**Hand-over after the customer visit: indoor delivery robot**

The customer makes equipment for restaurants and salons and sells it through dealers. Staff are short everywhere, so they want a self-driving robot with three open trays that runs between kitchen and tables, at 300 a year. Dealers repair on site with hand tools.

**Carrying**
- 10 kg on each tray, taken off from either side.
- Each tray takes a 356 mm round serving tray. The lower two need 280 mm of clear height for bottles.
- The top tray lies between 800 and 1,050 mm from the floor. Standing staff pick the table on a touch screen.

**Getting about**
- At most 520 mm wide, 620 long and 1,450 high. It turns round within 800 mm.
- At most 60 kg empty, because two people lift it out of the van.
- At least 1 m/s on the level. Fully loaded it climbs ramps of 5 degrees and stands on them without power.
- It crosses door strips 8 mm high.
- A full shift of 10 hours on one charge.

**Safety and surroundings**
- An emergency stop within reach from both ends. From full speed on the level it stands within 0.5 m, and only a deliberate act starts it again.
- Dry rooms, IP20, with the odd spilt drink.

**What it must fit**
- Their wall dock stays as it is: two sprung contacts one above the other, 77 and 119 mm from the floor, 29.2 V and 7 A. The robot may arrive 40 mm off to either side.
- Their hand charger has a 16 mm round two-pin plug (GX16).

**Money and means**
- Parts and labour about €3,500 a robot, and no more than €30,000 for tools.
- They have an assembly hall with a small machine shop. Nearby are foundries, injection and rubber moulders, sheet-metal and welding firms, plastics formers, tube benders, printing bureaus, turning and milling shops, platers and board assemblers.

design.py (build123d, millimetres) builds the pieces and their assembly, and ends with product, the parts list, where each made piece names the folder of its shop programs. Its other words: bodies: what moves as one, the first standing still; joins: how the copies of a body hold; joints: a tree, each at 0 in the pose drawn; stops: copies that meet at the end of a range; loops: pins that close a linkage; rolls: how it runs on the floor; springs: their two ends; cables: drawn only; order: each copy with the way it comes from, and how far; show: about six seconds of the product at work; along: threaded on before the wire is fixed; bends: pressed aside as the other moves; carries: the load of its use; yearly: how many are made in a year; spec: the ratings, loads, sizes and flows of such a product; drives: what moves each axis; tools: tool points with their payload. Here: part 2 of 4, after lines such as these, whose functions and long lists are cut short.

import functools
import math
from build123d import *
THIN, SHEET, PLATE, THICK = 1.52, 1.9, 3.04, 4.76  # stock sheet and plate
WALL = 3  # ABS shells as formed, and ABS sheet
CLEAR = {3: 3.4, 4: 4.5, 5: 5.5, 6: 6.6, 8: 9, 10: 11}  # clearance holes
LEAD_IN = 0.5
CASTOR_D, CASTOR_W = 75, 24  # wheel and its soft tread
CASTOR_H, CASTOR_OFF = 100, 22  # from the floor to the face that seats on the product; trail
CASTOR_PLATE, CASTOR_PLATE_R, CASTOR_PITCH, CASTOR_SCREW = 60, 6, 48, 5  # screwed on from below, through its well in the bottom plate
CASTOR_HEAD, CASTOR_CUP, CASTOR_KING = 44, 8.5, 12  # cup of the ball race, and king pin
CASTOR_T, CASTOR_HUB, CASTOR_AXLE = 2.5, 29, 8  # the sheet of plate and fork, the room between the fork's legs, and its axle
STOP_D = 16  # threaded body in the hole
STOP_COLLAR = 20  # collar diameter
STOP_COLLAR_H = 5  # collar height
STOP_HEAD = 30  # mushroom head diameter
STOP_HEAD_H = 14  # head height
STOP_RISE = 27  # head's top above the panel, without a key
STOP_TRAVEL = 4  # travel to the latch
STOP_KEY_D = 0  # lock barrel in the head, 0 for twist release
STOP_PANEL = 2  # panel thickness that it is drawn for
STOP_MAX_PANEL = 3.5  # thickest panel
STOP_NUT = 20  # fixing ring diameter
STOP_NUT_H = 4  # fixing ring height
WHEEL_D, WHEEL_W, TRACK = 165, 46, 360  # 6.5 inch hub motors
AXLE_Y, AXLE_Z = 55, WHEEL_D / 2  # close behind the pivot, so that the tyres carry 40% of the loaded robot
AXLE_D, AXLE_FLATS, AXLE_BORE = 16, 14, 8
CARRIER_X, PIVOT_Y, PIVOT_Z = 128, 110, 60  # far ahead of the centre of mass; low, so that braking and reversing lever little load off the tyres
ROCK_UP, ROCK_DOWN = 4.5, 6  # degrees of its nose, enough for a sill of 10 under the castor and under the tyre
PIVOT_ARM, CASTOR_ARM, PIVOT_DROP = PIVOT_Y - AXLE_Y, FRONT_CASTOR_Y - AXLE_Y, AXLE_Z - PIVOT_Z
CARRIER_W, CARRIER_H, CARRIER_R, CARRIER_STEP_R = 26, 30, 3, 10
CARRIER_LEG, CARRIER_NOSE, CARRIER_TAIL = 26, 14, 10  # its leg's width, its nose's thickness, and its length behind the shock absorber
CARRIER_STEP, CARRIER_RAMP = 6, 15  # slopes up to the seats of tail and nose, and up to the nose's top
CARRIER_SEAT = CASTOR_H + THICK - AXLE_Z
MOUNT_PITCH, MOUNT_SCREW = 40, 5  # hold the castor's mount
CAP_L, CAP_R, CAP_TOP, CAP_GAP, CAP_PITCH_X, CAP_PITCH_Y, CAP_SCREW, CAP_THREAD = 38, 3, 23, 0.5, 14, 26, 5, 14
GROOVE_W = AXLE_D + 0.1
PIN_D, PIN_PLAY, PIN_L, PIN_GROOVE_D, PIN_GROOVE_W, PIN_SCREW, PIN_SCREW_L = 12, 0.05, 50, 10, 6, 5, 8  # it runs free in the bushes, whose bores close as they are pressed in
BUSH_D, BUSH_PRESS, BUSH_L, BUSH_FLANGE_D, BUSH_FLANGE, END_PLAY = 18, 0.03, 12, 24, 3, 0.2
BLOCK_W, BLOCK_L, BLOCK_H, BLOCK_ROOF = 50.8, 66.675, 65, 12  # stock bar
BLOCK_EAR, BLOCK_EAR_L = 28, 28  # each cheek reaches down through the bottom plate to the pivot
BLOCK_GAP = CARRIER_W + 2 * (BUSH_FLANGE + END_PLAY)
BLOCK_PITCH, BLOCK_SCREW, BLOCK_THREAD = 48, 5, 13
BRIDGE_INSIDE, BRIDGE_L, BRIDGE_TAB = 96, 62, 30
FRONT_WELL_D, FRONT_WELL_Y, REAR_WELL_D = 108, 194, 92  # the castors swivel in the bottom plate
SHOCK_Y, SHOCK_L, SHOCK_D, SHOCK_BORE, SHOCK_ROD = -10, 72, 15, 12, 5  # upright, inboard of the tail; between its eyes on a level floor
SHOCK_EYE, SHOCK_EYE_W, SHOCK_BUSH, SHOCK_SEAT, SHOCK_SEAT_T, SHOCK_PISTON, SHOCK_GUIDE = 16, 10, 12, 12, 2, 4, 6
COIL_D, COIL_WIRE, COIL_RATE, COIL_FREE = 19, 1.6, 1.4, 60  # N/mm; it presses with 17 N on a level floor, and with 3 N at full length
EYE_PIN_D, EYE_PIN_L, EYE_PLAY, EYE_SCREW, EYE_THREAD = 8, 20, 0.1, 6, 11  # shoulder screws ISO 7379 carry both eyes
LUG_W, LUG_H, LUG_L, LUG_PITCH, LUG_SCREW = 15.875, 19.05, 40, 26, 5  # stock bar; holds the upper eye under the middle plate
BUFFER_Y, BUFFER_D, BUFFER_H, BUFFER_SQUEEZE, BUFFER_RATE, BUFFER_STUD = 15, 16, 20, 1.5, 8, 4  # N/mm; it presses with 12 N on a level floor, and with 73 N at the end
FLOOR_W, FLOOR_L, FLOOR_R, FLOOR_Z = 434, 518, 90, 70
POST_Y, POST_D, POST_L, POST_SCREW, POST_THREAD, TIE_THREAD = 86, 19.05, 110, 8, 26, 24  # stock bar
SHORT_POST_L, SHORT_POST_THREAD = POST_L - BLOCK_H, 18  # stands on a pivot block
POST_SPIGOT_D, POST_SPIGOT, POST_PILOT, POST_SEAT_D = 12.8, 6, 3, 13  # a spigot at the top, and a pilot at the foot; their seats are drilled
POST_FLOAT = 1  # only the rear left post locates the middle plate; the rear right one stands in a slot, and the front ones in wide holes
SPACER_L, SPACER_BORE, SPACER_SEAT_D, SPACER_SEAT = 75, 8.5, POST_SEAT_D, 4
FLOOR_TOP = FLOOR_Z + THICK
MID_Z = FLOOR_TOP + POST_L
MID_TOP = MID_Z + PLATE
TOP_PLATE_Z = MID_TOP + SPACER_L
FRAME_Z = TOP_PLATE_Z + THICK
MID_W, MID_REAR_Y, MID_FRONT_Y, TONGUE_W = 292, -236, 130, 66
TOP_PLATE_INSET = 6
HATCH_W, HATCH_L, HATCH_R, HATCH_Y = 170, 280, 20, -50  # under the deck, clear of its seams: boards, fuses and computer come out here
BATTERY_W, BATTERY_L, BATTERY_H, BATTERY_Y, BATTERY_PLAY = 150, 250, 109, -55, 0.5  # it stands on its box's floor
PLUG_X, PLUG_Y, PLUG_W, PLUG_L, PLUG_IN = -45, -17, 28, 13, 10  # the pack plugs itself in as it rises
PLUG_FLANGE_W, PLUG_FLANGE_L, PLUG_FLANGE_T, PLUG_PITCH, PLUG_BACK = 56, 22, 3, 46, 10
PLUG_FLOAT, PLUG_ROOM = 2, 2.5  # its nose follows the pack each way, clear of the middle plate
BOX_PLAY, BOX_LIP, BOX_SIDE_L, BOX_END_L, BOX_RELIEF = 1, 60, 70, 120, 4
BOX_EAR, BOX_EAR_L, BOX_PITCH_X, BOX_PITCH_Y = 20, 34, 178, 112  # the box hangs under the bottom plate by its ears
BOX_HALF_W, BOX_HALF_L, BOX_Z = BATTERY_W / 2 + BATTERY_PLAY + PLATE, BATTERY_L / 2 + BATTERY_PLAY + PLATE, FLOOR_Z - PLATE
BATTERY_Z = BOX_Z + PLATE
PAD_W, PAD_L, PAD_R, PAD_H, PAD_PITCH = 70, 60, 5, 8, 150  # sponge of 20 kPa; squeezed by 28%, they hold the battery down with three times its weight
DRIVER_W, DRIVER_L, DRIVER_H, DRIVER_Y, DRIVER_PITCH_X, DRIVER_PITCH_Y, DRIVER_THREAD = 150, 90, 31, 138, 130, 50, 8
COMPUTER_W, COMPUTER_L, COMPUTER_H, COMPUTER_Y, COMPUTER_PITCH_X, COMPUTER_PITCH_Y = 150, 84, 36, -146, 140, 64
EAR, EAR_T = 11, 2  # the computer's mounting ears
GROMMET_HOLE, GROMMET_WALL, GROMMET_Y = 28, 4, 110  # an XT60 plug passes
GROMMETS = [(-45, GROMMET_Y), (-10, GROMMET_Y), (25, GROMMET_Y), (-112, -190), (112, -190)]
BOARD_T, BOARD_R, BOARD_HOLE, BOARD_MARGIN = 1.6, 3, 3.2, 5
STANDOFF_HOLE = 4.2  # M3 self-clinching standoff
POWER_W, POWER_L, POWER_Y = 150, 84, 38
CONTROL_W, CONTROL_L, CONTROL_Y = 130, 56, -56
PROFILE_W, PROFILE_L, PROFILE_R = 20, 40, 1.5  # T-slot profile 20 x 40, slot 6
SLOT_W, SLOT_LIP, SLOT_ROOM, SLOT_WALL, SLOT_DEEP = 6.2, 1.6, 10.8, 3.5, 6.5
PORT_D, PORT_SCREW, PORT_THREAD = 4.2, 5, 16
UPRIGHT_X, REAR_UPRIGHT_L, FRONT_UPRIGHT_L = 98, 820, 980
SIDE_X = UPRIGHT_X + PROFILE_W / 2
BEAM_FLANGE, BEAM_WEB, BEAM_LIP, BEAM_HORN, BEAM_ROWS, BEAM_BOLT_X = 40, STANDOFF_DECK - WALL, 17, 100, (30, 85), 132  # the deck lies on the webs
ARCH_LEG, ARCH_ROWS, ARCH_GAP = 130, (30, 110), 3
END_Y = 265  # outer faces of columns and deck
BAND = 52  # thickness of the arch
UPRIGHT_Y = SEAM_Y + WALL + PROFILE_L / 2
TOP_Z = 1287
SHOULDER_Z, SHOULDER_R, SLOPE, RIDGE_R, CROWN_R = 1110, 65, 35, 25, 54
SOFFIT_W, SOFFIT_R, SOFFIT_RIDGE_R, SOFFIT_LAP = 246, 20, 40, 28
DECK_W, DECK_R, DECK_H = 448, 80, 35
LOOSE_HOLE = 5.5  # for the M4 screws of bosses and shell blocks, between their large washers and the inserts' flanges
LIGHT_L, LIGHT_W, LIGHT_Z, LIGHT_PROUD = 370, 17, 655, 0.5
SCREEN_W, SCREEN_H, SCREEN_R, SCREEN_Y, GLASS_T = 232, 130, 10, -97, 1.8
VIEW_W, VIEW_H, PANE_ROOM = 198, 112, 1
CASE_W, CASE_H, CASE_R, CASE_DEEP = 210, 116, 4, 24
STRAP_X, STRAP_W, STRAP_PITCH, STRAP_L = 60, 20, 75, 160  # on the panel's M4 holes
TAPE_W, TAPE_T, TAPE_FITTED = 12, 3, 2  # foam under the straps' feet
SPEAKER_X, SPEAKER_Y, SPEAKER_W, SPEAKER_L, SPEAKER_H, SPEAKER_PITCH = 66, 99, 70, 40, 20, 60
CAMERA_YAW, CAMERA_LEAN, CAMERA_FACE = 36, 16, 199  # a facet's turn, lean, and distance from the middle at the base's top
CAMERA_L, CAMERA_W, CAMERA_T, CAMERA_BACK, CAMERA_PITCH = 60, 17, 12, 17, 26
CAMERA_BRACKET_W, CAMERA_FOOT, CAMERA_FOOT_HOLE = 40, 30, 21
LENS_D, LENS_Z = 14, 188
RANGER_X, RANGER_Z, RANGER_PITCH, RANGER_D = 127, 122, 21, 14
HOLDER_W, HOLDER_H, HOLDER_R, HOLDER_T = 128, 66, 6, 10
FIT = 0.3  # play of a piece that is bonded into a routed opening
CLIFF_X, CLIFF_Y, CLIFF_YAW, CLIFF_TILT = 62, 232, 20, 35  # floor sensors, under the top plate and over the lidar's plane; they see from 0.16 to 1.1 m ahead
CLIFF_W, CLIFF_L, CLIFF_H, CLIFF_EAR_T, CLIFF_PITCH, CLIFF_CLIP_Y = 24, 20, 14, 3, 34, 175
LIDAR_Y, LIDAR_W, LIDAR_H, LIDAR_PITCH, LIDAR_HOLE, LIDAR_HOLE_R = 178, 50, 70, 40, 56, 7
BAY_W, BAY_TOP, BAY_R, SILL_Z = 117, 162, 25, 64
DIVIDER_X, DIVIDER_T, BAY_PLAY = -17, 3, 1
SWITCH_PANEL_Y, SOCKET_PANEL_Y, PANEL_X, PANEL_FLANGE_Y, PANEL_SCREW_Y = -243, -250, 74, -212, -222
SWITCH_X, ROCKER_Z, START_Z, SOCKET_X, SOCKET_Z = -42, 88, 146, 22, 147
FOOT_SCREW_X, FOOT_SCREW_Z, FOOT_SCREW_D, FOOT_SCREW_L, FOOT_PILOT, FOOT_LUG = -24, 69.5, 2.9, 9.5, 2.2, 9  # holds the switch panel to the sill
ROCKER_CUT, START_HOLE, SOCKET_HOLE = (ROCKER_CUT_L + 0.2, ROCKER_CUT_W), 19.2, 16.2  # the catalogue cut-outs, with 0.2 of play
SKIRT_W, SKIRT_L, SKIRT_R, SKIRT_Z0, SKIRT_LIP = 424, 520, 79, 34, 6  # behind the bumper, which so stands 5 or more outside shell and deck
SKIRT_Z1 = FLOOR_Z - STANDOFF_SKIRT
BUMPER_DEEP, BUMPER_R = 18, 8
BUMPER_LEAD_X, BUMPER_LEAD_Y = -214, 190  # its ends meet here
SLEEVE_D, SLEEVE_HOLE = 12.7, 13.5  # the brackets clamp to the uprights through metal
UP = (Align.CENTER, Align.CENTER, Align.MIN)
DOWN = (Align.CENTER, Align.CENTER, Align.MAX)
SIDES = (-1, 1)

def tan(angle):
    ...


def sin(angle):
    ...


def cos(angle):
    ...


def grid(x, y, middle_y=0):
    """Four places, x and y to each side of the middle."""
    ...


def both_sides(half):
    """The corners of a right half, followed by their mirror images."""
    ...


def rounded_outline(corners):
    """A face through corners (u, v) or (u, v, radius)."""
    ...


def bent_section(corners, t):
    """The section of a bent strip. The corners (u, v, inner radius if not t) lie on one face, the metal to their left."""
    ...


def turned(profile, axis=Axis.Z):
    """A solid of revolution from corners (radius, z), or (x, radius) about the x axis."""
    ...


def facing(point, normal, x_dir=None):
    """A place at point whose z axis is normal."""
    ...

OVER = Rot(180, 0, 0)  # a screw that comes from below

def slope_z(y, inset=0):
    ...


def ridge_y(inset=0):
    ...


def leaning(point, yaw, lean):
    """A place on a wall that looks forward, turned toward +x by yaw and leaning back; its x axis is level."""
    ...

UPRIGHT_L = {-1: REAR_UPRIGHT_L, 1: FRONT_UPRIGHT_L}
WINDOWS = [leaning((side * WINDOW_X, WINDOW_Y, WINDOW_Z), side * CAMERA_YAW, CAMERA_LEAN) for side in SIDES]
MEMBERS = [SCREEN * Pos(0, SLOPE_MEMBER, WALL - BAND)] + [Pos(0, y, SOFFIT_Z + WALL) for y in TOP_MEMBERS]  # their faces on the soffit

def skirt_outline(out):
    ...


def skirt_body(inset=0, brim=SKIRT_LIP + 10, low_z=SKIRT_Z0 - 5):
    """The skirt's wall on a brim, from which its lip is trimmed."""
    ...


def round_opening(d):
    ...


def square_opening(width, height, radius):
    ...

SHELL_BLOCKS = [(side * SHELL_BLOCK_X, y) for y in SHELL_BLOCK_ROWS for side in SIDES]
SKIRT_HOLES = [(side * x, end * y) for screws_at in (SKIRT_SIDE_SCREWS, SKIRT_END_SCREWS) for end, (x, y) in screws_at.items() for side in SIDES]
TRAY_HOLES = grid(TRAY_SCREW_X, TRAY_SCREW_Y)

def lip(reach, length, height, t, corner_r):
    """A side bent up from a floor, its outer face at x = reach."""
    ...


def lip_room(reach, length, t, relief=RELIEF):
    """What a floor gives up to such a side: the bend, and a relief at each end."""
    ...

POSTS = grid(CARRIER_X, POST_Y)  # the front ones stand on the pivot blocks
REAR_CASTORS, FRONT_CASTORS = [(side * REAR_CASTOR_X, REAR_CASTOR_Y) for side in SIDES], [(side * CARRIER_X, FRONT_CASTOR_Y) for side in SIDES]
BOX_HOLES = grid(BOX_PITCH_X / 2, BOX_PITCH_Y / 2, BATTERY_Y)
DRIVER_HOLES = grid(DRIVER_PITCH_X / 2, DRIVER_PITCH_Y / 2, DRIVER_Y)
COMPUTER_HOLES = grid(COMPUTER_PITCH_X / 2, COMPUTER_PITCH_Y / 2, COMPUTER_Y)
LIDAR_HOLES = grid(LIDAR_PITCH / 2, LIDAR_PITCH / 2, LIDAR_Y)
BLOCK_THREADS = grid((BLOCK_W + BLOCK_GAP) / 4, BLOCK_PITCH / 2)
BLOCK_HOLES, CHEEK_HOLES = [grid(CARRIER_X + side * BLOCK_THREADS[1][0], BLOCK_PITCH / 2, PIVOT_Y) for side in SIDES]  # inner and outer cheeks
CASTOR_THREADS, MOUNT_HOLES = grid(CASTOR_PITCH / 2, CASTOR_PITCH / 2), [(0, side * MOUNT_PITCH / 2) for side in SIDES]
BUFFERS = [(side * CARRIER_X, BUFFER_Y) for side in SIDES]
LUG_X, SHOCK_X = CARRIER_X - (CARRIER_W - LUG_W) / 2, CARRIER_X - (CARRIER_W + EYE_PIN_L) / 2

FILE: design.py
LUG_THREADS, LUG_HOLES = [(0, side * LUG_PITCH / 2) for side in SIDES], grid(LUG_X, LUG_PITCH / 2, SHOCK_Y)
SHOCK_TOP = MID_Z - LUG_H / 2
SHOCK_FOOT = SHOCK_TOP - SHOCK_L
CLIFFS = [Pos(side * CLIFF_X, CLIFF_Y, TOP_PLATE_Z) * Rot(0, 0, -side * CLIFF_YAW) for side in SIDES]
CLIFF_HOLES = [tuple((place * Pos(side * CLIFF_PITCH / 2, 0)).position)[:2] for place in CLIFFS for side in SIDES]
PLUG_HOLES = [(PLUG_X + side * PLUG_PITCH / 2, PLUG_Y) for side in SIDES]
BOARD_HOLES = grid(POWER_W / 2 - BOARD_MARGIN, POWER_L / 2 - BOARD_MARGIN, POWER_Y) + grid(CONTROL_W / 2 - BOARD_MARGIN, CONTROL_L / 2 - BOARD_MARGIN, CONTROL_Y)
SWITCH_PANEL_X, SOCKET_PANEL_X = (-PANEL_X, DIVIDER_X - DIVIDER_T / 2 - BAY_PLAY), (DIVIDER_X + DIVIDER_T / 2 + BAY_PLAY, PANEL_X)
PANEL_HOLES = [(x, PANEL_SCREW_Y) for left, right in (SWITCH_PANEL_X, SOCKET_PANEL_X) for x in (left + 10, right - 10)]
CAMERAS = [place * Pos(0, 0, -CAMERA_BACK) for place in WINDOWS]  # the cameras' backs
CAMERA_RISE = (CAMERAS[0].position.Z - FLOOR_TOP) / cos(CAMERA_LEAN)
CAMERA_BRACKETS = [Location((place * Pos(0, -CAMERA_RISE)).position, (0, 0, -side * CAMERA_YAW)) for place, side in zip(CAMERAS, SIDES)]
CAMERA_FOOT_HOLES = [tuple((place * Pos(side * CAMERA_PITCH / 2, -CAMERA_FOOT_HOLE)).position)[:2] for place in CAMERA_BRACKETS for side in SIDES]
UPRIGHTS = grid(UPRIGHT_X, UPRIGHT_Y)
PORTS = [(x, y + side * PROFILE_W / 2) for x, y in UPRIGHTS for side in SIDES]
BEAM_BOLTS = grid(BEAM_BOLT_X, UPRIGHT_Y)
COUNTERSINK_D = 11.2  # ISO 10642 M5


def make_bottom_plate():
    wheel_x, cap_x, ear_x = (TRACK - WHEEL_W) / 2 - 2, CARRIER_X - CARRIER_W / 2 - 3, CARRIER_X - BLOCK_W / 2 - 1
    wheel_y, cap_y, ear_y = WHEEL_D / 2 + 3.5, CAP_L / 2 + 3, BLOCK_EAR / 2 + 2
    cap_notch = [(cap_x - 12, 8, 3), (cap_x, 8, 3), (cap_x, cap_y, 3), (wheel_x, cap_y, 3)]
    ear_notch = [(wheel_x, PIVOT_ARM - ear_y, 3), (ear_x, PIVOT_ARM - ear_y, 2), (ear_x, PIVOT_ARM + ear_y, 2), (wheel_x, PIVOT_ARM + ear_y, 3)]
    well = [(TRACK - wheel_x, -wheel_y, 8), (wheel_x, -wheel_y, 8), *[(x, -y, r) for x, y, r in reversed(cap_notch)], *cap_notch, *ear_notch, (wheel_x, wheel_y, 8), (TRACK - wheel_x, wheel_y, 8)]
    rear_notch, front_notch = PANEL_X + 3, HOLDER_W / 2 + 4
    with BuildPart() as plate:
        with BuildSketch():
            add(rounded_outline(both_sides([(rear_notch, SWITCH_PANEL_Y + 34, 5), (rear_notch, -FLOOR_L / 2, 3), (FLOOR_W / 2, -FLOOR_L / 2, FLOOR_R), (FLOOR_W / 2, FLOOR_L / 2, FLOOR_R),
                                            (front_notch, FLOOR_L / 2, 3), (front_notch, FLOOR_L / 2 - 14, 5)])))
            with Locations((0, AXLE_Y)):
                for side in SIDES:  # a wheel comes up through each well, and a pivot hangs down through it
                    add(rounded_outline([(side * x, y, r) for x, y, r in well]), mode=Mode.SUBTRACT)
            with Locations((BUMPER_LEAD_X, BUMPER_LEAD_Y)):
                RectangleRounded(16, 12, 4, mode=Mode.SUBTRACT)  # for the bumper's lead
            with Locations((0, BATTERY_Y)):
                RectangleRounded(2 * (BOX_HALF_W + BOX_PLAY), 2 * (BOX_HALF_L + BOX_PLAY), 3, mode=Mode.SUBTRACT)  # battery, motor driver and cameras come out here
            with Locations(*[(x, FRONT_WELL_Y) for x, _ in FRONT_CASTORS]):
                Circle(FRONT_WELL_D / 2, mode=Mode.SUBTRACT)
            with Locations(*REAR_CASTORS):
                Circle(REAR_WELL_D / 2, mode=Mode.SUBTRACT)
                Rectangle(BRIDGE_INSIDE + 2 * THICK + FIT, BRIDGE_TAB + FIT, mode=Mode.SUBTRACT)  # for a bridge's tabs
            for places, d in ((POSTS[:2], POST_SEAT_D), (BUFFERS, BUFFER_STUD), (CHEEK_HOLES, CLEAR[BLOCK_SCREW]), (SHELL_BLOCKS, LOOSE_HOLE), (DRIVER_HOLES, CLEAR[4]), (CAMERA_FOOT_HOLES, CLEAR[3]), (SKIRT_HOLES + BOX_HOLES, 4)):
                with Locations(*places):
                    Circle(d / 2, mode=Mode.SUBTRACT)
        extrude(amount=THICK)
        with Locations(*[Pos(x, y) * OVER for x, y in BLOCK_HOLES]):  # the cones of the screws set the pivots square
            CounterSinkHole(CLEAR[BLOCK_SCREW] / 2, COUNTERSINK_D / 2, counter_sink_angle=90)
    return plate.part


def make_middle_plate():
    close = POST_SPIGOT_D + FIT
    with BuildPart() as plate:
        with BuildSketch():
            add(rounded_outline(both_sides([(MID_W / 2, MID_REAR_Y, 30), (MID_W / 2, POST_Y + 18, 10), (PANEL_X, MID_FRONT_Y, 10), (TONGUE_W / 2, MID_FRONT_Y, 8), (TONGUE_W / 2, LIDAR_Y + LIDAR_W / 2 + 3, 5)])))
            with Locations((PLUG_X, PLUG_Y)):
                RectangleRounded(PLUG_W + 2 * PLUG_ROOM, PLUG_L + 2 * PLUG_ROOM, 2, mode=Mode.SUBTRACT)
            with Locations(POSTS[1]):
                SlotOverall(close + POST_FLOAT, close, mode=Mode.SUBTRACT)
            for places, d in ((POSTS[:1], close), (POSTS[2:], close + POST_FLOAT), (LUG_HOLES, CLEAR[LUG_SCREW]), (GROMMETS, GROMMET_HOLE),
                              (COMPUTER_HOLES + PANEL_HOLES + LIDAR_HOLES + PLUG_HOLES, 3), (BOARD_HOLES, STANDOFF_HOLE)):
                with Locations(*places):
                    Circle(d / 2, mode=Mode.SUBTRACT)
        extrude(amount=PLATE)
    return plate.part


def make_top_plate():
    with BuildPart() as plate:
        with BuildSketch():
            RectangleRounded(DECK_W - 2 * TOP_PLATE_INSET, 2 * (END_Y - TOP_PLATE_INSET), DECK_R - TOP_PLATE_INSET)
            with Locations((0, HATCH_Y)):
                RectangleRounded(HATCH_W, HATCH_L, HATCH_R, mode=Mode.SUBTRACT)
            for places, d in ((POSTS, CLEAR[POST_SCREW]), (TRAY_HOLES, 4), (CLIFF_HOLES, 3)):
                with Locations(*places):
                    Circle(d / 2, mode=Mode.SUBTRACT)
        extrude(amount=THICK)
        with Locations(*[Pos(x, y) * OVER for x, y in PORTS + BEAM_BOLTS]):
            CounterSinkHole(CLEAR[5] / 2, COUNTERSINK_D / 2, counter_sink_angle=90)
    return plate.part


BRIDGE_H = CASTOR_H + THICK - FLOOR_Z


def make_castor_bridge():  # carries a rear castor; its tabs stand in the bottom plate and are welded there
    leg_x = BRIDGE_INSIDE / 2 + THICK
    with BuildPart() as bridge:
        with BuildSketch(Plane.XZ):
            add(bent_section(both_sides([(leg_x, 0), (leg_x, BRIDGE_H)]), THICK))
        extrude(amount=BRIDGE_L / 2, both=True)
        with GridLocations(0, BRIDGE_L + BRIDGE_TAB, 1, 2):
            Box(2 * leg_x, BRIDGE_L, THICK, align=UP, mode=Mode.SUBTRACT)  # shoulders
        with Locations(*CASTOR_THREADS):
            Hole(CASTOR_SCREW / 2)  # M5
    return bridge.part


def make_castor_mount():  # carries a front castor under the carrier's nose
    with BuildPart() as mount:
        with BuildSketch():
            RectangleRounded(CASTOR_PLATE, CASTOR_PLATE, CASTOR_PLATE_R)
            with Locations(*CASTOR_THREADS):
                Circle(CASTOR_SCREW / 2, mode=Mode.SUBTRACT)  # M5
        extrude(amount=THICK)
        with Locations(*[Pos(x, y) * OVER for x, y in MOUNT_HOLES]):
            CounterSinkHole(CLEAR[MOUNT_SCREW] / 2, COUNTERSINK_D / 2, counter_sink_angle=90)
    return mount.part


def make_battery_box():  # comes up through the bottom plate with the battery in it
    sides = [(turn, BOX_HALF_W, BOX_SIDE_L) for turn in (0, 180)] + [(turn, BOX_HALF_L, BOX_END_L) for turn in (90, 270)]
    with BuildPart() as box:
        with BuildSketch():
            RectangleRounded(2 * BOX_HALF_W, 2 * BOX_HALF_L, 5)
            with GridLocations(0, BOX_PITCH_Y, 1, 2):
                RectangleRounded(2 * (BOX_HALF_W + BOX_EAR), BOX_EAR_L, 5)
            for turn, reach, length in sides:
                add(lip_room(reach, length, PLATE, BOX_RELIEF), rotation=turn, mode=Mode.SUBTRACT)
            with GridLocations(BOX_PITCH_X, BOX_PITCH_Y, 2, 2):
                Circle(CLEAR[4] / 2, mode=Mode.SUBTRACT)
        extrude(amount=PLATE)
        for turn, reach, length in sides:
            add(lip(reach, length, BOX_LIP, PLATE, 5), rotation=(0, 0, turn))
    return box.part


def make_battery_pad():
    with BuildPart() as pad:
        with BuildSketch():
            RectangleRounded(PAD_W, PAD_L, PAD_R)
        extrude(amount=PAD_H)
    return pad.part


def make_camera_bracket():  # origin: where the camera's face of the riser meets the bottom plate
    on_riser = lambda rise: (-rise * sin(CAMERA_LEAN), rise * cos(CAMERA_LEAN))
    with BuildPart() as bracket:
        with BuildSketch(Plane.YZ):
            add(bent_section([(-CAMERA_FOOT, 0), (0, 0), on_riser(CAMERA_RISE + CAMERA_W / 2)], PLATE))
        extrude(amount=CAMERA_BRACKET_W / 2, both=True)
        with Locations(*[(side * CAMERA_PITCH / 2, -CAMERA_FOOT_HOLE) for side in SIDES]):
            Cylinder(3 / 2, PLATE, align=UP, mode=Mode.SUBTRACT)  # M3
        with Locations(*[leaning((side * CAMERA_PITCH / 2, *on_riser(CAMERA_RISE)), 0, CAMERA_LEAN) for side in SIDES]):
            Cylinder(CLEAR[3] / 2, 3 * PLATE, mode=Mode.SUBTRACT)
    return bracket.part


def bay_panel(span, face_y, openings):
    """Hangs from the middle plate behind the bay; openings are (x, z, face)."""
    left, right = span
    with BuildPart() as panel:
        with BuildSketch(Plane.YZ.offset(left)):
            add(bent_section([(PANEL_FLANGE_Y, MID_TOP + SHEET), (face_y, MID_TOP + SHEET), (face_y, SILL_Z + BAY_PLAY)], SHEET))
        extrude(amount=right - left)
        fillet(panel.edges().filter_by(Axis.Z).group_by(Axis.Y)[-1] + panel.edges().filter_by(Axis.Y).group_by(Axis.Z)[0], 2)
        with Locations(*[(x, y, MID_TOP) for x, y in PANEL_HOLES if left < x < right]):
            Hole(CLEAR[3] / 2)
        with BuildSketch(Plane.XZ.offset(-face_y)):
            for x, z, face in openings:
                with Locations((x, z)):
                    add(face)
        extrude(amount=-SHEET, mode=Mode.SUBTRACT)
    return panel.part


def make_switch_panel():
    return bay_panel(SWITCH_PANEL_X, SWITCH_PANEL_Y, [(SWITCH_X, ROCKER_Z, square_opening(*ROCKER_CUT[::-1], 0)), (SWITCH_X, START_Z, round_opening(START_HOLE)),
                                                      (FOOT_SCREW_X, FOOT_SCREW_Z, round_opening(CLEAR[3]))])


def make_socket_panel():
    return bay_panel(SOCKET_PANEL_X, SOCKET_PANEL_Y, [(SOCKET_X, SOCKET_Z, round_opening(SOCKET_HOLE))])


def make_deck_beam():  # ties a front and a rear upright to the top plate; origin: its heel
    end_y, horn_y = UPRIGHT_Y + PROFILE_L / 2, UPRIGHT_Y - PROFILE_L / 2
    with BuildPart() as beam:
        with BuildSketch(Plane.XZ):
            add(bent_section([(0, BEAM_HORN), (0, 0), (BEAM_FLANGE, 0), (BEAM_FLANGE, BEAM_LIP)], PLATE))
        extrude(amount=end_y, both=True)
        with BuildSketch(Plane.YZ):
            add(rounded_outline(both_sides([(horn_y, BEAM_WEB, 3), (horn_y, 2 * BEAM_HORN)])))
            with Locations(*[(side * (UPRIGHT_Y + s * PROFILE_W / 2), z) for side in SIDES for s, z in zip(SIDES, BEAM_ROWS)]):
                Circle(CLEAR[5] / 2)
        extrude(amount=PLATE, mode=Mode.SUBTRACT)
        fillet([e for e in beam.edges().filter_by(Axis.X) if round(e.center().Z, 2) in (BEAM_HORN, BEAM_LIP)], 4)
        for x, y, screw in ((CARRIER_X, POST_Y, POST_SCREW), (BEAM_BOLT_X, UPRIGHT_Y, 5)):
            with Locations(*[(x - SIDE_X, side * y) for side in SIDES]):
                Hole(CLEAR[screw] / 2)
    return beam.part


ARCH_HOLES = [(side * (UPRIGHT_Y + s * PROFILE_W / 2), FRAME_Z + UPRIGHT_L[side] - drop) for side in SIDES for s, drop in zip((1, -1), ARCH_ROWS)]
MEMBER_PORTS = [tuple((place * Pos(0, side * PROFILE_W / 2, PROFILE_W / 2)).position)[1:] for place in MEMBERS for side in SIDES]


def make_arch_plate():  # joins the uprights' tops; drawn flat, its x is the robot's y and its y the height
    outside, inside = END_Y - UPRIGHT_Y - PROFILE_L / 2, BAND - WALL - ARCH_GAP
    foot = {side: FRAME_Z + UPRIGHT_L[side] - ARCH_LEG for side in SIDES}
    outer_y, inner_y = END_Y - outside, END_Y - inside
    with BuildPart() as plate:
        with BuildSketch():
            add(rounded_outline([(-inner_y, foot[-1], 4), (-inner_y, slope_z(-inner_y, inside), SOFFIT_R + 10), (ridge_y(inside), TOP_Z - inside, SOFFIT_RIDGE_R + 10),
                                 (inner_y, TOP_Z - inside, SOFFIT_R + 10), (inner_y, foot[1], 4), (outer_y, foot[1], 4), (outer_y, TOP_Z - outside, CROWN_R - outside),
                                 (ridge_y(outside), TOP_Z - outside, RIDGE_R), (-outer_y, slope_z(-outer_y, outside), SHOULDER_R - outside), (-outer_y, foot[-1], 4)]))
            with Locations(*ARCH_HOLES, *MEMBER_PORTS):
                Circle(CLEAR[5] / 2, mode=Mode.SUBTRACT)
        extrude(amount=PLATE)
    return plate.part


TAPE_Z = CASE_DEEP - WALL - TAPE_FITTED


def make_screen_strap():  # draws the screen into the head; z = 0 is the screen's back
    leg_y, foot_z = CASE_H / 2 + 6, TAPE_Z - THIN
    half = [(leg_y, -THIN), (leg_y, foot_z), (STRAP_L / 2, foot_z)]
    with BuildPart() as strap:
        with BuildSketch(Plane.YZ):
            add(bent_section(both_sides(half)[3:] + half, THIN))
        extrude(amount=STRAP_W / 2, both=True)
        with GridLocations(0, STRAP_PITCH, 1, 2):
            Hole(CLEAR[4] / 2)
    return strap.part


# ================================================================ profiles, turned and milled pieces
def profile_section():
    """T-slot profile 20 x 40, slot 6, its long side along y."""
    face, floor = PROFILE_W / 2, PROFILE_W / 2 - SLOT_DEEP
    slot = both_sides([(SLOT_ROOM / 2 - SLOT_DEEP + SLOT_WALL, floor), (SLOT_ROOM / 2, face - SLOT_WALL), (SLOT_ROOM / 2, face - SLOT_LIP), (SLOT_W / 2, face - SLOT_LIP), (SLOT_W / 2, face + 1)])
    with BuildSketch() as section:
        RectangleRounded(PROFILE_W, PROFILE_L, PROFILE_R)
        for side in SIDES:
            with Locations((0, side * face)):
                Circle(PORT_D / 2, mode=Mode.SUBTRACT)
                for turn in (90, 90 - side * 90, 270):
                    add(rounded_outline(slot), rotation=turn, mode=Mode.SUBTRACT)
        add(rounded_outline(both_sides([(2.4, -6), (5.4, -3), (8.2, -3), (8.2, 3), (5.4, 3), (2.4, 6)])), mode=Mode.SUBTRACT)
    return section.face()


def profile(length, tapped_ends):
    with BuildPart() as bar:
        extrude(profile_section(), length, dir=(0, 0, 1))
        with Locations(*[(0, side * PROFILE_W / 2, z) for side in SIDES for z in tapped_ends]):
            Cylinder(PORT_SCREW / 2, 2 * PORT_THREAD, mode=Mode.SUBTRACT)  # M5
    return bar.part


def make_rear_upright():
    return profile(REAR_UPRIGHT_L, [0])


def make_front_upright():
    return profile(FRONT_UPRIGHT_L, [0])


def make_cross_member():
    return profile(2 * SIDE_X, [0, 2 * SIDE_X])


def post(length, foot_thread):
    """M8 at both ends; a pilot centres its foot, which stands at z = 0, and its spigot takes the middle plate and the spacer."""
    r, spigot, thread, foot, top = POST_D / 2, POST_SPIGOT_D / 2, POST_SCREW / 2, -POST_PILOT, length + POST_SPIGOT
    return turned([(0, foot + foot_thread), (thread, foot + foot_thread), (thread, foot), (spigot - LEAD_IN, foot), (spigot, foot + LEAD_IN), (spigot, 0), (r - LEAD_IN, 0), (r, LEAD_IN),
                   (r, length - LEAD_IN), (r - LEAD_IN, length), (spigot, length), (spigot, top - LEAD_IN), (spigot - LEAD_IN, top), (thread, top), (thread, top - TIE_THREAD), (0, top - TIE_THREAD)])


def make_post():
    return post(POST_L, POST_THREAD)


def make_short_post():
    return post(SHORT_POST_L, SHORT_POST_THREAD)


def make_spacer():
    r, seat = POST_D / 2, SPACER_SEAT_D / 2
    return turned([(SPACER_BORE / 2, SPACER_SEAT), (seat, SPACER_SEAT), (seat, LEAD_IN), (seat + LEAD_IN, 0), (r - LEAD_IN, 0), (r, LEAD_IN), (r, SPACER_L - LEAD_IN),
                   (r - LEAD_IN, SPACER_L), (SPACER_BORE / 2, SPACER_L)])


def make_shelf_sleeve():
    return turned([(CLEAR[5] / 2, 0), (SLEEVE_D / 2, 0), (SLEEVE_D / 2, WALL), (CLEAR[5] / 2, WALL)])


def make_pivot_pin():  # a set screw in its groove holds it in the carrier; z = 0 is its middle
    r, groove, end = (PIN_D - PIN_PLAY) / 2, PIN_GROOVE_W / 2, PIN_L / 2
    half = [(PIN_GROOVE_D / 2, groove), (r, groove), (r, end - LEAD_IN), (r - LEAD_IN, end), (0, end)]
    return turned(half + [(radius, -z) for radius, z in reversed(half)])


CAP_THREADS = grid(CAP_PITCH_X / 2, CAP_PITCH_Y / 2)
MOUNT_THREADS = [(x, CASTOR_ARM + y) for x, y in MOUNT_HOLES]
CARRIER_EYE = SHOCK_Y - AXLE_Y, SHOCK_FOOT - AXLE_Z
TAIL_SEAT, LEG_FOOT, CARRIER_TOP = FLOOR_TOP + BUFFER_H - BUFFER_SQUEEZE - AXLE_Z, -PIVOT_DROP - CARRIER_LEG / 2, CARRIER_SEAT + CARRIER_NOSE


def carrier_outline():
    """Seen from the side, from the axle: the tail over the buffer, the cap's seat, the leg down to the pivot, and the nose over the castor."""
    tail, cap, nose = CARRIER_EYE[0] - CARRIER_TAIL, -CAP_L / 2, CASTOR_ARM + CASTOR_PLATE / 2
    back, front, neck = PIVOT_ARM - CARRIER_LEG / 2, PIVOT_ARM + CARRIER_LEG / 2, nose - CASTOR_PLATE - CARRIER_STEP
    r, step_r = CARRIER_R, CARRIER_STEP_R
    return rounded_outline([(tail, TAIL_SEAT, r), (cap - CARRIER_STEP, TAIL_SEAT, step_r), (cap, 0, r), (back, 0, step_r), (back, LEG_FOOT, step_r), (front, LEG_FOOT, step_r), (front, 0, step_r),
                            (neck, CARRIER_SEAT, step_r), (nose, CARRIER_SEAT, r), (nose, CARRIER_TOP, r), (neck, CARRIER_TOP, step_r), (neck - CARRIER_RAMP, CARRIER_H, step_r), (tail, CARRIER_H, r)])


def make_wheel_carrier():  # origin: on the axle, which runs along x
    with BuildPart() as carrier:
        with BuildSketch(Plane.YZ):
            add(carrier_outline())
            with Locations((PIVOT_ARM, -PIVOT_DROP)):
                Circle(PIN_D / 2, mode=Mode.SUBTRACT)  # H7
        extrude(amount=CARRIER_W / 2, both=True)
        chamfer([e for e in carrier.edges().filter_by(GeomType.CIRCLE) if e.is_closed], LEAD_IN)
        Box(CARRIER_W, GROOVE_W, AXLE_FLATS, mode=Mode.SUBTRACT)  # bears on the axle's upper flat
        for places, d, start, depth in ((CAP_THREADS, CAP_SCREW, 0, CAP_THREAD), ([(0, PIVOT_ARM)], PIN_SCREW, LEG_FOOT, CARRIER_LEG / 2), (MOUNT_THREADS, MOUNT_SCREW, CARRIER_SEAT, CARRIER_NOSE)):
            with Locations(*[(x, y, start) for x, y in places]):
                Cylinder(d / 2, depth, align=UP, mode=Mode.SUBTRACT)  # tapped
        with Locations(facing((0, *CARRIER_EYE), (1, 0, 0))):
            Cylinder(EYE_SCREW / 2, CARRIER_W, mode=Mode.SUBTRACT)  # M6, right through, so that it serves on either side
    return carrier.part


def make_shock_lug():  # origin: on the upper eye's axis, which runs along x
    with BuildPart() as lug:
        Box(LUG_W, LUG_L, LUG_H)
        with Locations(*LUG_THREADS):
            Hole(LUG_SCREW / 2)  # M5
        with Locations(facing((0, 0, 0), (1, 0, 0))):
            Hole(EYE_SCREW / 2)  # M6
    return lug.part


def make_axle_cap():  # bears on the axle's lower flat and stays clear of the carrier; drawn upside down
    with BuildPart() as cap:
        with BuildSketch(Plane.XY.offset(CAP_GAP)):
            RectangleRounded(CARRIER_W, CAP_L, CAP_R)
            with Locations(*CAP_THREADS):
                Circle(CLEAR[CAP_SCREW] / 2, mode=Mode.SUBTRACT)
        extrude(amount=CAP_TOP - CAP_GAP)
        Box(CARRIER_W, GROOVE_W, AXLE_FLATS, mode=Mode.SUBTRACT)
    return cap.part


EAR_DROP, POST_SEAT = FLOOR_TOP - PIVOT_Z, POST_PILOT + LEAD_IN

def make_pivot_block():  # a fork that stands over the carrier; z = 0 lies on the bottom plate
    with BuildPart() as block:
        Box(BLOCK_W, BLOCK_L, BLOCK_H, align=UP)
        with BuildSketch(Plane.YZ):
            Rectangle(BLOCK_EAR, BLOCK_EAR_L, align=(Align.CENTER, Align.MAX))
            with Locations((0, -EAR_DROP)):
                Circle(BUSH_D / 2, mode=Mode.SUBTRACT)  # H7, for the bushes
        extrude(amount=BLOCK_W / 2, both=True)
        with Locations((0, 0, BLOCK_H - BLOCK_ROOF)):
            Box(BLOCK_GAP, BLOCK_L, 2 * BLOCK_H, align=DOWN, mode=Mode.SUBTRACT)
        with Locations(*BLOCK_THREADS):
            Cylinder(BLOCK_SCREW / 2, BLOCK_THREAD, align=UP, mode=Mode.SUBTRACT)  # M5
        with Locations((0, POST_Y - PIVOT_Y, BLOCK_H)):
            CounterBoreHole(CLEAR[POST_SCREW] / 2, POST_SEAT_D / 2, POST_SEAT)
    return block.part


def board(width, length):
    with BuildPart() as bare:
        with BuildSketch():
            RectangleRounded(width, length, BOARD_R)
            with GridLocations(width - 2 * BOARD_MARGIN, length - 2 * BOARD_MARGIN, 2, 2):
                Circle(BOARD_HOLE / 2, mode=Mode.SUBTRACT)
        extrude(amount=BOARD_T)
    return bare.part


def make_power_board():
    return board(POWER_W, POWER_L)


def make_control_board():
    return board(CONTROL_W, CONTROL_L)


# ================================================================ bought units
# ---- hub motor: x points outward from the middle of the tyre
AXLE_END = CARRIER_X - CARRIER_W / 2 - TRACK / 2
AXLE_SHOULDER = AXLE_END + CARRIER_W
HUB_HALF, HUB_WALL, RIM_R, MAGNET_R, STATOR_R, STACK = 22, 3, 68, 63, 59.5, 24
BEARING_BORE, BEARING_D, BEARING_W, BEARING_X = 17, 35, 10, (-22, 9)  # 6003-2RS
BRAKE_BORE, BRAKE_D, BRAKE_LINING, BRAKE_GAP = 50, 75, 2, 0.2  # inside the hub, between the stator's web and the outer wall


def make_motor_stator():
    journal, inner, outer = BEARING_BORE / 2, BEARING_X[0] + BEARING_W, BEARING_X[1]
    with BuildPart() as stator:
        add(turned([(AXLE_END, 0), (AXLE_END, AXLE_D / 2), (AXLE_SHOULDER, AXLE_D / 2), (AXLE_SHOULDER, 10), (BEARING_X[0], 10), (BEARING_X[0], journal), (inner, journal), (inner, 11),
                    (-2, 11), (-2, 38), (-STACK / 2, 38), (-STACK / 2, STATOR_R), (STACK / 2, STATOR_R), (STACK / 2, 38), (2, 38), (2, 11), (outer, 11), (outer, journal),
                    (outer + BEARING_W - 1, journal), (outer + BEARING_W - 1, 0)], Axis.X))
        with BuildSketch(Plane.YZ):  # slots between the teeth
            with PolarLocations(STATOR_R, 27):
                Rectangle(28, 4)
        extrude(amount=STACK / 2, both=True, mode=Mode.SUBTRACT)
        with Locations(*[(AXLE_END + CARRIER_W / 2, 0, side * (AXLE_FLATS / 2 + 1)) for side in SIDES]):
            Box(CARRIER_W, AXLE_D, 2, mode=Mode.SUBTRACT)  # flats
        with BuildSketch(Plane.YZ.offset(AXLE_END)):
            Circle(AXLE_BORE / 2)
        extrude(amount=-AXLE_END - 4, mode=Mode.SUBTRACT)  # the leads' way
    return stator.part


def make_motor_winding():
    with BuildPart() as winding:
        for side in SIDES:
            add(turned([(side * STACK / 2, 46), (side * (STACK / 2 + 5), 46, 2), (side * (STACK / 2 + 5), 57, 2), (side * STACK / 2, 57)], Axis.X))
        with BuildSketch(Plane.YZ):
            with PolarLocations(51.5, 27):
                Rectangle(11, 3.8)
        extrude(amount=STACK / 2, both=True)
    return winding.part


def make_motor_encoder():
    return turned([(-6, 11), (-2, 11), (-2, 34), (-6, 34)], Axis.X)


def make_motor_brake():  # coil, springs and armature in one, drawn released
    face = HUB_HALF - HUB_WALL - BRAKE_LINING - BRAKE_GAP
    return turned([(2, BRAKE_BORE / 2), (face, BRAKE_BORE / 2), (face, BRAKE_D / 2), (2, BRAKE_D / 2)], Axis.X)


def make_motor_brake_lining():
    wall = HUB_HALF - HUB_WALL
    return turned([(wall - BRAKE_LINING, BRAKE_BORE / 2), (wall, BRAKE_BORE / 2), (wall, BRAKE_D / 2), (wall - BRAKE_LINING, BRAKE_D / 2)], Axis.X)


def make_motor_rotor():
    seat, wall, inner, outer = BEARING_D / 2, HUB_HALF - HUB_WALL, BEARING_X[0] + BEARING_W, BEARING_X[1]
    return turned([(-HUB_HALF, seat), (-HUB_HALF, RIM_R), (HUB_HALF, RIM_R), (HUB_HALF, 0), (wall + 0.5, 0), (wall + 0.5, seat - 2), (wall, seat - 2), (wall, seat), (outer, seat), (outer, seat + 4),
                   (wall, seat + 6), (wall, MAGNET_R), (-wall, MAGNET_R), (-wall, seat + 6), (inner, seat + 4), (inner, seat)], Axis.X)


def make_motor_magnets():
    return turned([(-STACK / 2, STATOR_R + 0.5), (STACK / 2, STATOR_R + 0.5), (STACK / 2, MAGNET_R), (-STACK / 2, MAGNET_R)], Axis.X)


def make_tyre():
    half, r = WHEEL_W / 2, WHEEL_D / 2
    grooves = [c for x in (-8, 8) for c in ((x - 1, r), (x - 1, r - 2), (x + 1, r - 2), (x + 1, r))]
    return turned([(-half, RIM_R), (-half, r, 9), *grooves, (half, r, 9), (half, RIM_R)], Axis.X)


def make_motor_bearing_inner():
    return turned([(0, BEARING_BORE / 2), (BEARING_W, BEARING_BORE / 2), (BEARING_W, 11.4), (0, 11.4)], Axis.X)


def make_motor_bearing_outer():
    return turned([(0, 11.45), (BEARING_W, 11.45), (BEARING_W, BEARING_D / 2), (0, BEARING_D / 2)], Axis.X)


# ---- swivel castor: its plate seats at z = 0, the wheel trails toward +x; the balls of race and hub aren't drawn
CASTOR_FORK_Z = -CASTOR_T - CASTOR_CUP - 0.2
CASTOR_CENTRE = Location((CASTOR_OFF, 0, CASTOR_D / 2 - CASTOR_H), (90, 0, 0))


def make_castor_plate():
    with BuildPart() as plate:
        with BuildSketch():
            RectangleRounded(CASTOR_PLATE, CASTOR_PLATE, CASTOR_PLATE_R)
            with Locations(*CASTOR_THREADS):
                Circle(CLEAR[CASTOR_SCREW] / 2, mode=Mode.SUBTRACT)
        extrude(amount=-CASTOR_T)
        cup_z, under_z = -CASTOR_T - CASTOR_CUP, CASTOR_FORK_Z - CASTOR_T - 0.2
        add(turned([(0, -CASTOR_T), (CASTOR_HEAD / 2, -CASTOR_T, 4), (CASTOR_HEAD / 2, cup_z), (CASTOR_KING / 2, cup_z), (CASTOR_KING / 2, under_z),
                    (CASTOR_HUB / 2 - 2, under_z), (CASTOR_HUB / 2 - 2, under_z - 4, 2), (0, under_z - 4)]))  # upper race, king pin, lower race
    return plate.part


def make_castor_fork():
    leg_w, outside = 0.7 * CASTOR_HEAD, CASTOR_HUB + 2 * CASTOR_T
    with BuildPart() as fork:
        with BuildSketch(Plane.XZ):
            with Locations((0, CASTOR_FORK_Z - CASTOR_T / 2)):
                Rectangle(leg_w, CASTOR_T)
            with Locations((CASTOR_OFF, CASTOR_D / 2 - CASTOR_H)):
                Circle(1.3 * CASTOR_AXLE)
            make_hull()
        extrude(amount=outside / 2, both=True)
        with Locations(CASTOR_CENTRE):
            Cylinder(0.85 * CASTOR_AXLE, outside + 2 * CASTOR_T)  # the axle's riveted heads
        Box(2 * CASTOR_D, CASTOR_HUB, 2 * CASTOR_H, mode=Mode.SUBTRACT)
        with Locations(CASTOR_CENTRE):
            Cylinder(CASTOR_AXLE / 2, CASTOR_HUB)
        with BuildSketch(Plane.XY.offset(CASTOR_FORK_Z)):
            Circle(CASTOR_HEAD / 2)
            Rectangle(leg_w, outside)
            Circle(CASTOR_KING / 2 + 0.1, mode=Mode.SUBTRACT)
        extrude(amount=-CASTOR_T)
    return fork.part


def make_castor_wheel():
    bore, hub, rim, tread = CASTOR_AXLE / 2 + 0.1, 13, CASTOR_D / 2 - 10, CASTOR_D / 2
    half = [(bore, CASTOR_HUB / 2 - 0.2), (hub, CASTOR_HUB / 2 - 0.2), (hub, CASTOR_W / 4), (rim, CASTOR_W / 4), (rim, CASTOR_W / 2), (tread, CASTOR_W / 2, 5)]
    with BuildPart() as wheel:
        with Locations(CASTOR_CENTRE):
            add(turned(half + [(c[0], -c[1], *c[2:]) for c in reversed(half)]))
    return wheel.part


# ---- shock absorber: it hangs from its upper eye at z = 0, and the ends of its stroke end the carrier's swing; oil and valves aren't drawn
def shock_length(angle):
    """Between the eyes, with the carrier's nose raised by angle."""
    y, z = SHOCK_Y - PIVOT_Y, SHOCK_FOOT - PIVOT_Z
    return math.hypot(y * cos(angle) - z * sin(angle) - y, y * sin(angle) + z * cos(angle) - z - SHOCK_L)


SHOCK_IN, SHOCK_OUT = SHOCK_L - shock_length(-ROCK_DOWN), shock_length(ROCK_UP) - SHOCK_L
PISTON_Z, COIL_L = -SHOCK_SEAT - SHOCK_IN, SHOCK_L - 2 * SHOCK_SEAT


def shock_eye():
    """With the spring's seat under it."""
    with BuildPart() as eye:
        Cylinder(SHOCK_EYE / 2, SHOCK_EYE_W, rotation=(0, 90, 0))
        Cylinder(SHOCK_BUSH / 2, EYE_PIN_L - 2 * EYE_PLAY, rotation=(0, 90, 0))
        add(turned([(0, 0), (SHOCK_ROD - 1, 0), (SHOCK_ROD - 1, SHOCK_SEAT_T - SHOCK_SEAT), (COIL_D / 2, SHOCK_SEAT_T - SHOCK_SEAT), (COIL_D / 2, -SHOCK_SEAT), (0, -SHOCK_SEAT)]))
        Cylinder((EYE_PIN_D + EYE_PLAY) / 2, EYE_PIN_L, rotation=(0, 90, 0), mode=Mode.SUBTRACT)
    return eye.part


def make_shock_body():
    guide_z, guide_r = PISTON_Z - SHOCK_PISTON - SHOCK_OUT, (SHOCK_ROD + EYE_PLAY) / 2
    with BuildPart() as body:
        add(shock_eye())
        add(turned([(SHOCK_BORE / 2, -SHOCK_SEAT), (SHOCK_D / 2, -SHOCK_SEAT), (SHOCK_D / 2, guide_z - SHOCK_GUIDE, 1), (guide_r, guide_z - SHOCK_GUIDE), (guide_r, guide_z), (SHOCK_BORE / 2, guide_z)]))
    return body.part


def make_shock_rod():
    piston_r, seat_z = (SHOCK_BORE - EYE_PLAY) / 2, SHOCK_SEAT - SHOCK_L
    with BuildPart() as rod:
        with Locations(Pos(0, 0, -SHOCK_L) * OVER):
            add(shock_eye())
        add(turned([(0, seat_z), (SHOCK_ROD / 2, seat_z), (SHOCK_ROD / 2, PISTON_Z - SHOCK_PISTON), (piston_r, PISTON_Z - SHOCK_PISTON), (piston_r, PISTON_Z), (0, PISTON_Z)]))
    return rod.part


def make_shock_spring():
    return turned([(COIL_D / 2 - COIL_WIRE, 0), (COIL_D / 2, 0), (COIL_D / 2, COIL_L), (COIL_D / 2 - COIL_WIRE, COIL_L)])


# ---- electrics
def plug_outline(play=0):
    """One round end keys it."""
    x, y = PLUG_W / 2 + play, PLUG_L / 2 + play
    return rounded_outline([(-x, -y, 2), (x, -y, 6), (x, y, 6), (-x, y, 2)])


def make_battery():
    with BuildPart() as battery:
        Box(BATTERY_W, BATTERY_L, BATTERY_H, align=UP)
        fillet(battery.edges(), 4)
        with BuildSketch(Plane.XY.offset(BATTERY_H)):  # its socket, with a funnel
            with Locations((PLUG_X, PLUG_Y - BATTERY_Y)):
                add(plug_outline(0.2))
        extrude(amount=-PLUG_IN - 3, mode=Mode.SUBTRACT)
        chamfer(battery.faces().sort_by(Axis.Z)[-1].inner_wires()[0].edges(), 2)
    return battery.part


def make_battery_plug():  # z = 0 lies on the middle plate; its nose floats in the flange
    with BuildPart() as plug:
        extrude(plug_outline(), BATTERY_Z + BATTERY_H - PLUG_IN - MID_TOP)
        chamfer(plug.edges().group_by(Axis.Z)[0], 1)
        extrude(plug_outline(), PLUG_BACK)
        with BuildSketch():
            RectangleRounded(PLUG_FLANGE_W, PLUG_FLANGE_L, 3)
            with GridLocations(PLUG_PITCH, 0, 2, 1):
                Circle(CLEAR[3] / 2, mode=Mode.SUBTRACT)
        extrude(amount=PLUG_FLANGE_T)
    return plug.part


DRIVER_PLUGS = {"enable": (-45, GROMMET_Y), "supply": (-10, GROMMET_Y), "bus": (25, GROMMET_Y), -1: (-48, DRIVER_Y), 1: (48, DRIVER_Y)}
SOCKET_H = 8


def make_motor_driver():
    with BuildPart() as driver:
        Box(DRIVER_W, DRIVER_L, DRIVER_H, align=UP)
        fillet(driver.edges().filter_by(Axis.Y).group_by(Axis.Z)[-1], 2)
        with GridLocations(DRIVER_PITCH_X, DRIVER_PITCH_Y, 2, 2):
            Cylinder(4 / 2, DRIVER_THREAD, align=UP, mode=Mode.SUBTRACT)
        with Locations(*[(x, y - DRIVER_Y, DRIVER_H) for x, y in DRIVER_PLUGS.values()]):
            Box(18, 12, SOCKET_H, align=UP)  # keyed sockets
    return driver.part


PORT_PITCH, PORT_Z, PORT_OUT = 14, 16, 3


def make_computer():
    with BuildPart() as computer:
        Box(COMPUTER_W, COMPUTER_L, EAR_T, align=UP)
        Box(COMPUTER_W - 2 * EAR, COMPUTER_L, COMPUTER_H, align=UP)
        fillet(computer.edges().filter_by(Axis.Y).group_by(Axis.Z)[-1], 2)
        with GridLocations(COMPUTER_PITCH_X, COMPUTER_PITCH_Y, 2, 2):
            Hole(CLEAR[3] / 2)
        with Locations((0, 0, COMPUTER_H)):
            with GridLocations(8, 0, 14, 1):
                Box(5, COMPUTER_L, 14, mode=Mode.SUBTRACT)  # fins
        with Locations((0, 0, PORT_Z)):
            with GridLocations(0, PORT_PITCH, 1, 4):
                Box(COMPUTER_W - 2 * EAR + 2 * PORT_OUT, 11, 9)  # sockets on both sides
    return computer.part


LIDAR_BASE_H, LIDAR_FOOT = 35, 5


def make_lidar_base():
    with BuildPart() as base:
        Box(LIDAR_W, LIDAR_W, LIDAR_BASE_H, align=UP)
        fillet(base.edges().filter_by(Axis.Z), 4)
        with Locations(*[(x, y, LIDAR_BASE_H) for x, y in grid(LIDAR_PITCH / 2, LIDAR_PITCH / 2)]):  # screwed from above
            CounterBoreHole(CLEAR[3] / 2, 3, LIDAR_BASE_H - LIDAR_FOOT)
    return base.part


def make_lidar_window():
    return turned([(0, LIDAR_BASE_H), (23, LIDAR_BASE_H), (20, LIDAR_H, 4), (0, LIDAR_H)])


def make_depth_camera():  # z = 0 is its back
    with BuildPart() as camera:
        with BuildSketch():
            SlotOverall(CAMERA_L, CAMERA_W)
        extrude(amount=CAMERA_T)
        with GridLocations(CAMERA_PITCH, 0, 2, 1):
            Cylinder(3 / 2, 5, align=UP, mode=Mode.SUBTRACT)
        with Locations(*[(x, 0, CAMERA_T) for x in (-20, -6, 6, 20)]):
            Cylinder(3.5, 2, mode=Mode.SUBTRACT)  # lenses and projector
    return camera.part


LENS_DEEP = 15


def make_dock_camera():  # z = 0 is the shell's outside
    with BuildPart() as camera:
        add(turned([(0, -1), (4, -1.5), (5.5, 0), (LENS_D / 2, 0), (LENS_D / 2, -WALL), (0, -WALL)]))
        with Locations((0, 0, -WALL)):
            Box(20, 20, LENS_DEEP - WALL, align=DOWN)
    return camera.part


RANGER_BACK, RANGER_DEEP = 6, 18


def make_ranger():  # z = 0 is the shell's outside
    with BuildPart() as ranger:
        with Locations((0, 0, -RANGER_BACK)):
            Box(RANGER_PITCH + 18, 17, RANGER_DEEP - RANGER_BACK, align=DOWN)
        with GridLocations(RANGER_PITCH, 0, 2, 1):
            add(turned([(0, -RANGER_BACK), (RANGER_D / 2, -RANGER_BACK), (RANGER_D / 2, 0, 0.5), (5, 0), (4, -1), (0, -1)]))
    return ranger.part


def make_floor_sensor():  # z = 0 lies under the top plate; it looks along y and down
    front, drop = CLIFF_L / 2, CLIFF_H - CLIFF_EAR_T
    with BuildPart() as sensor:
        with BuildSketch():
            SlotOverall(CLIFF_PITCH + 10, 10)
            with GridLocations(CLIFF_PITCH, 0, 2, 1):
                Circle(CLEAR[3] / 2, mode=Mode.SUBTRACT)
        extrude(amount=-CLIFF_EAR_T)
        with BuildSketch(Plane.YZ):
            add(rounded_outline([(-front, 0), (front, 0), (front, -CLIFF_EAR_T), (front - drop * tan(CLIFF_TILT), -CLIFF_H, 1), (-front, -CLIFF_H, 1)]))
        extrude(amount=CLIFF_W / 2, both=True)
        with Locations(leaning((0, front - drop / 2 * tan(CLIFF_TILT), drop / 2 - CLIFF_H), 0, -CLIFF_TILT)):
            Box(12, 7, 1, mode=Mode.SUBTRACT)  # window
    return sensor.part


def make_bumper():  # a switching edge, bent into the skirt's groove all the way round
    low_z = SKIRT_Z0 + WALL + 1
    with BuildPart() as bumper:
        with BuildSketch(Plane.XY.offset(low_z)):
            add(skirt_outline(BUMPER_DEEP))
        extrude(amount=SKIRT_Z1 - low_z)
        fillet(bumper.edges().filter_by(Plane.XY), BUMPER_R)
        add(skirt_body(), mode=Mode.SUBTRACT)
        with BuildSketch():
            add(skirt_outline(-1))
        extrude(amount=FLOOR_Z, mode=Mode.SUBTRACT)
    return bumper.part


LIGHT_BAR_L, LIGHT_BAR_T = LIGHT_L + 6, 8


def make_light_bar():  # z = 0 lies on the diffuser's back
    with BuildPart() as bar:
        Box(LIGHT_BAR_L, LIGHT_W + 3, LIGHT_BAR_T, align=DOWN)
        Box(LIGHT_L, LIGHT_W - 3, LIGHT_BAR_T - 2, align=DOWN, mode=Mode.SUBTRACT)
        with Locations((0, 0, 2 - LIGHT_BAR_T)):
            with GridLocations(1000 / 60, 0, 22, 1):
                Box(5, 5, 1.5, align=UP)  # LEDs, 60 a metre
        with GridLocations(LIGHT_BAR_L, 0, 2, 1):
            with Locations((0, 0, -LIGHT_BAR_T / 2)):
                Box(4, 8, 5, mode=Mode.SUBTRACT)  # sockets, either end up
    return bar.part


SCREEN_CABLE_X, HEAD_RUN = 30, 16


def make_screen_case():  # z = 0 is the head's outside
    with BuildPart() as case:
        with BuildSketch():
            RectangleRounded(SCREEN_W, SCREEN_H, SCREEN_R)
            Rectangle(VIEW_W + 2 * PANE_ROOM, VIEW_H + 2 * PANE_ROOM, mode=Mode.SUBTRACT)
        extrude(amount=GLASS_T)
        extrude(square_opening(CASE_W, CASE_H, CASE_R), -CASE_DEEP)
        with Locations(*[(x, y, -CASE_DEEP) for x, y in grid(STRAP_X, STRAP_PITCH / 2)]):
            Cylinder(4 / 2, 7, align=UP, mode=Mode.SUBTRACT)
        with Locations(*[(x, y, -HEAD_RUN) for x, y in grid(SCREEN_CABLE_X, CASE_H / 2)]):
            Box(12, 12, 7, mode=Mode.SUBTRACT)  # keyed sockets: supply and data below, speakers above
    return case.part


def make_screen_glass():
    with BuildPart() as glass:
        Box(VIEW_W, VIEW_H, GLASS_T, align=UP)
    return glass.part


def make_speaker():  # z = 0 lies on the soffit
    with BuildPart() as speaker:
        Box(SPEAKER_W, SPEAKER_L, SPEAKER_H, align=UP)
        fillet(speaker.edges().filter_by(Axis.Z), 4)
        Cone(17, 7, 7, align=UP, mode=Mode.SUBTRACT)
        with GridLocations(SPEAKER_PITCH, 0, 2, 1):
            Cylinder(3 / 2, 7, align=UP, mode=Mode.SUBTRACT)
    return speaker.part


# ---- panel fittings
def make_stop_body():
    with BuildPart() as body:
        Cylinder(STOP_COLLAR / 2, STOP_COLLAR_H, align=(Align.CENTER, Align.CENTER, Align.MIN))
        fillet(body.edges().group_by(Axis.Z)[-1], 1.2)
        Cylinder(STOP_D / 2, STOP_MAX_PANEL + STOP_NUT_H + 2, rotation=(180, 0, 0), align=(Align.CENTER, Align.CENTER, Align.MIN))
        with Locations((0, 0, STOP_COLLAR_H)):
            Cylinder(0.41 * STOP_D + 0.15, 2 * STOP_TRAVEL + 2, mode=Mode.SUBTRACT)  # the head's stem slides here
    return body.part


def make_stop_head():
    with BuildPart() as head:
        with Locations((0, 0, STOP_RISE - STOP_HEAD_H / 2)):
            Cylinder(STOP_HEAD / 2, STOP_HEAD_H)
        fillet(head.edges().group_by(Axis.Z)[-1], 0.5 * STOP_HEAD_H)
        fillet(head.edges().group_by(Axis.Z)[0], 1.5)
        with Locations((0, 0, STOP_COLLAR_H - 0.8)):
            Cylinder(0.41 * STOP_D, STOP_RISE - STOP_COLLAR_H - 2, align=(Align.CENTER, Align.CENTER, Align.MIN))
        if STOP_KEY_D:
            with Locations((0, 0, STOP_RISE - 1)):
                Cylinder(STOP_KEY_D / 2, 5, align=(Align.CENTER, Align.CENTER, Align.MIN))
            with Locations((0, 0, STOP_RISE + 4)):
                Box(2, 0.55 * STOP_KEY_D, 6, mode=Mode.SUBTRACT)  # keyway
        else:
            with BuildSketch(Plane.XY.offset(STOP_RISE)):  # arrows that show the way to turn
                for a in (0, 120, 240):
                    SlotArc(CenterArc((0, 0), 0.19 * STOP_HEAD, a, 60), 0.035 * STOP_HEAD)
                    with Locations(Location((0.19 * STOP_HEAD * math.cos(math.radians(a)), 0.19 * STOP_HEAD * math.sin(math.radians(a)), 0), (0, 0, a + 30))):
                        RegularPolygon(0.07 * STOP_HEAD, 3)
            extrude(amount=-0.7, mode=Mode.SUBTRACT)
    return head.part


def make_stop_nut():
    with BuildPart() as nut:
        with Locations((0, 0, -STOP_PANEL - STOP_NUT_H / 2)):
            Cylinder(STOP_NUT / 2, STOP_NUT_H)
            with PolarLocations(STOP_NUT / 2, 12):
                Cylinder(0.05 * STOP_NUT, STOP_NUT_H, mode=Mode.SUBTRACT)
            Cylinder(STOP_D / 2, STOP_NUT_H, mode=Mode.SUBTRACT)
    return nut.part
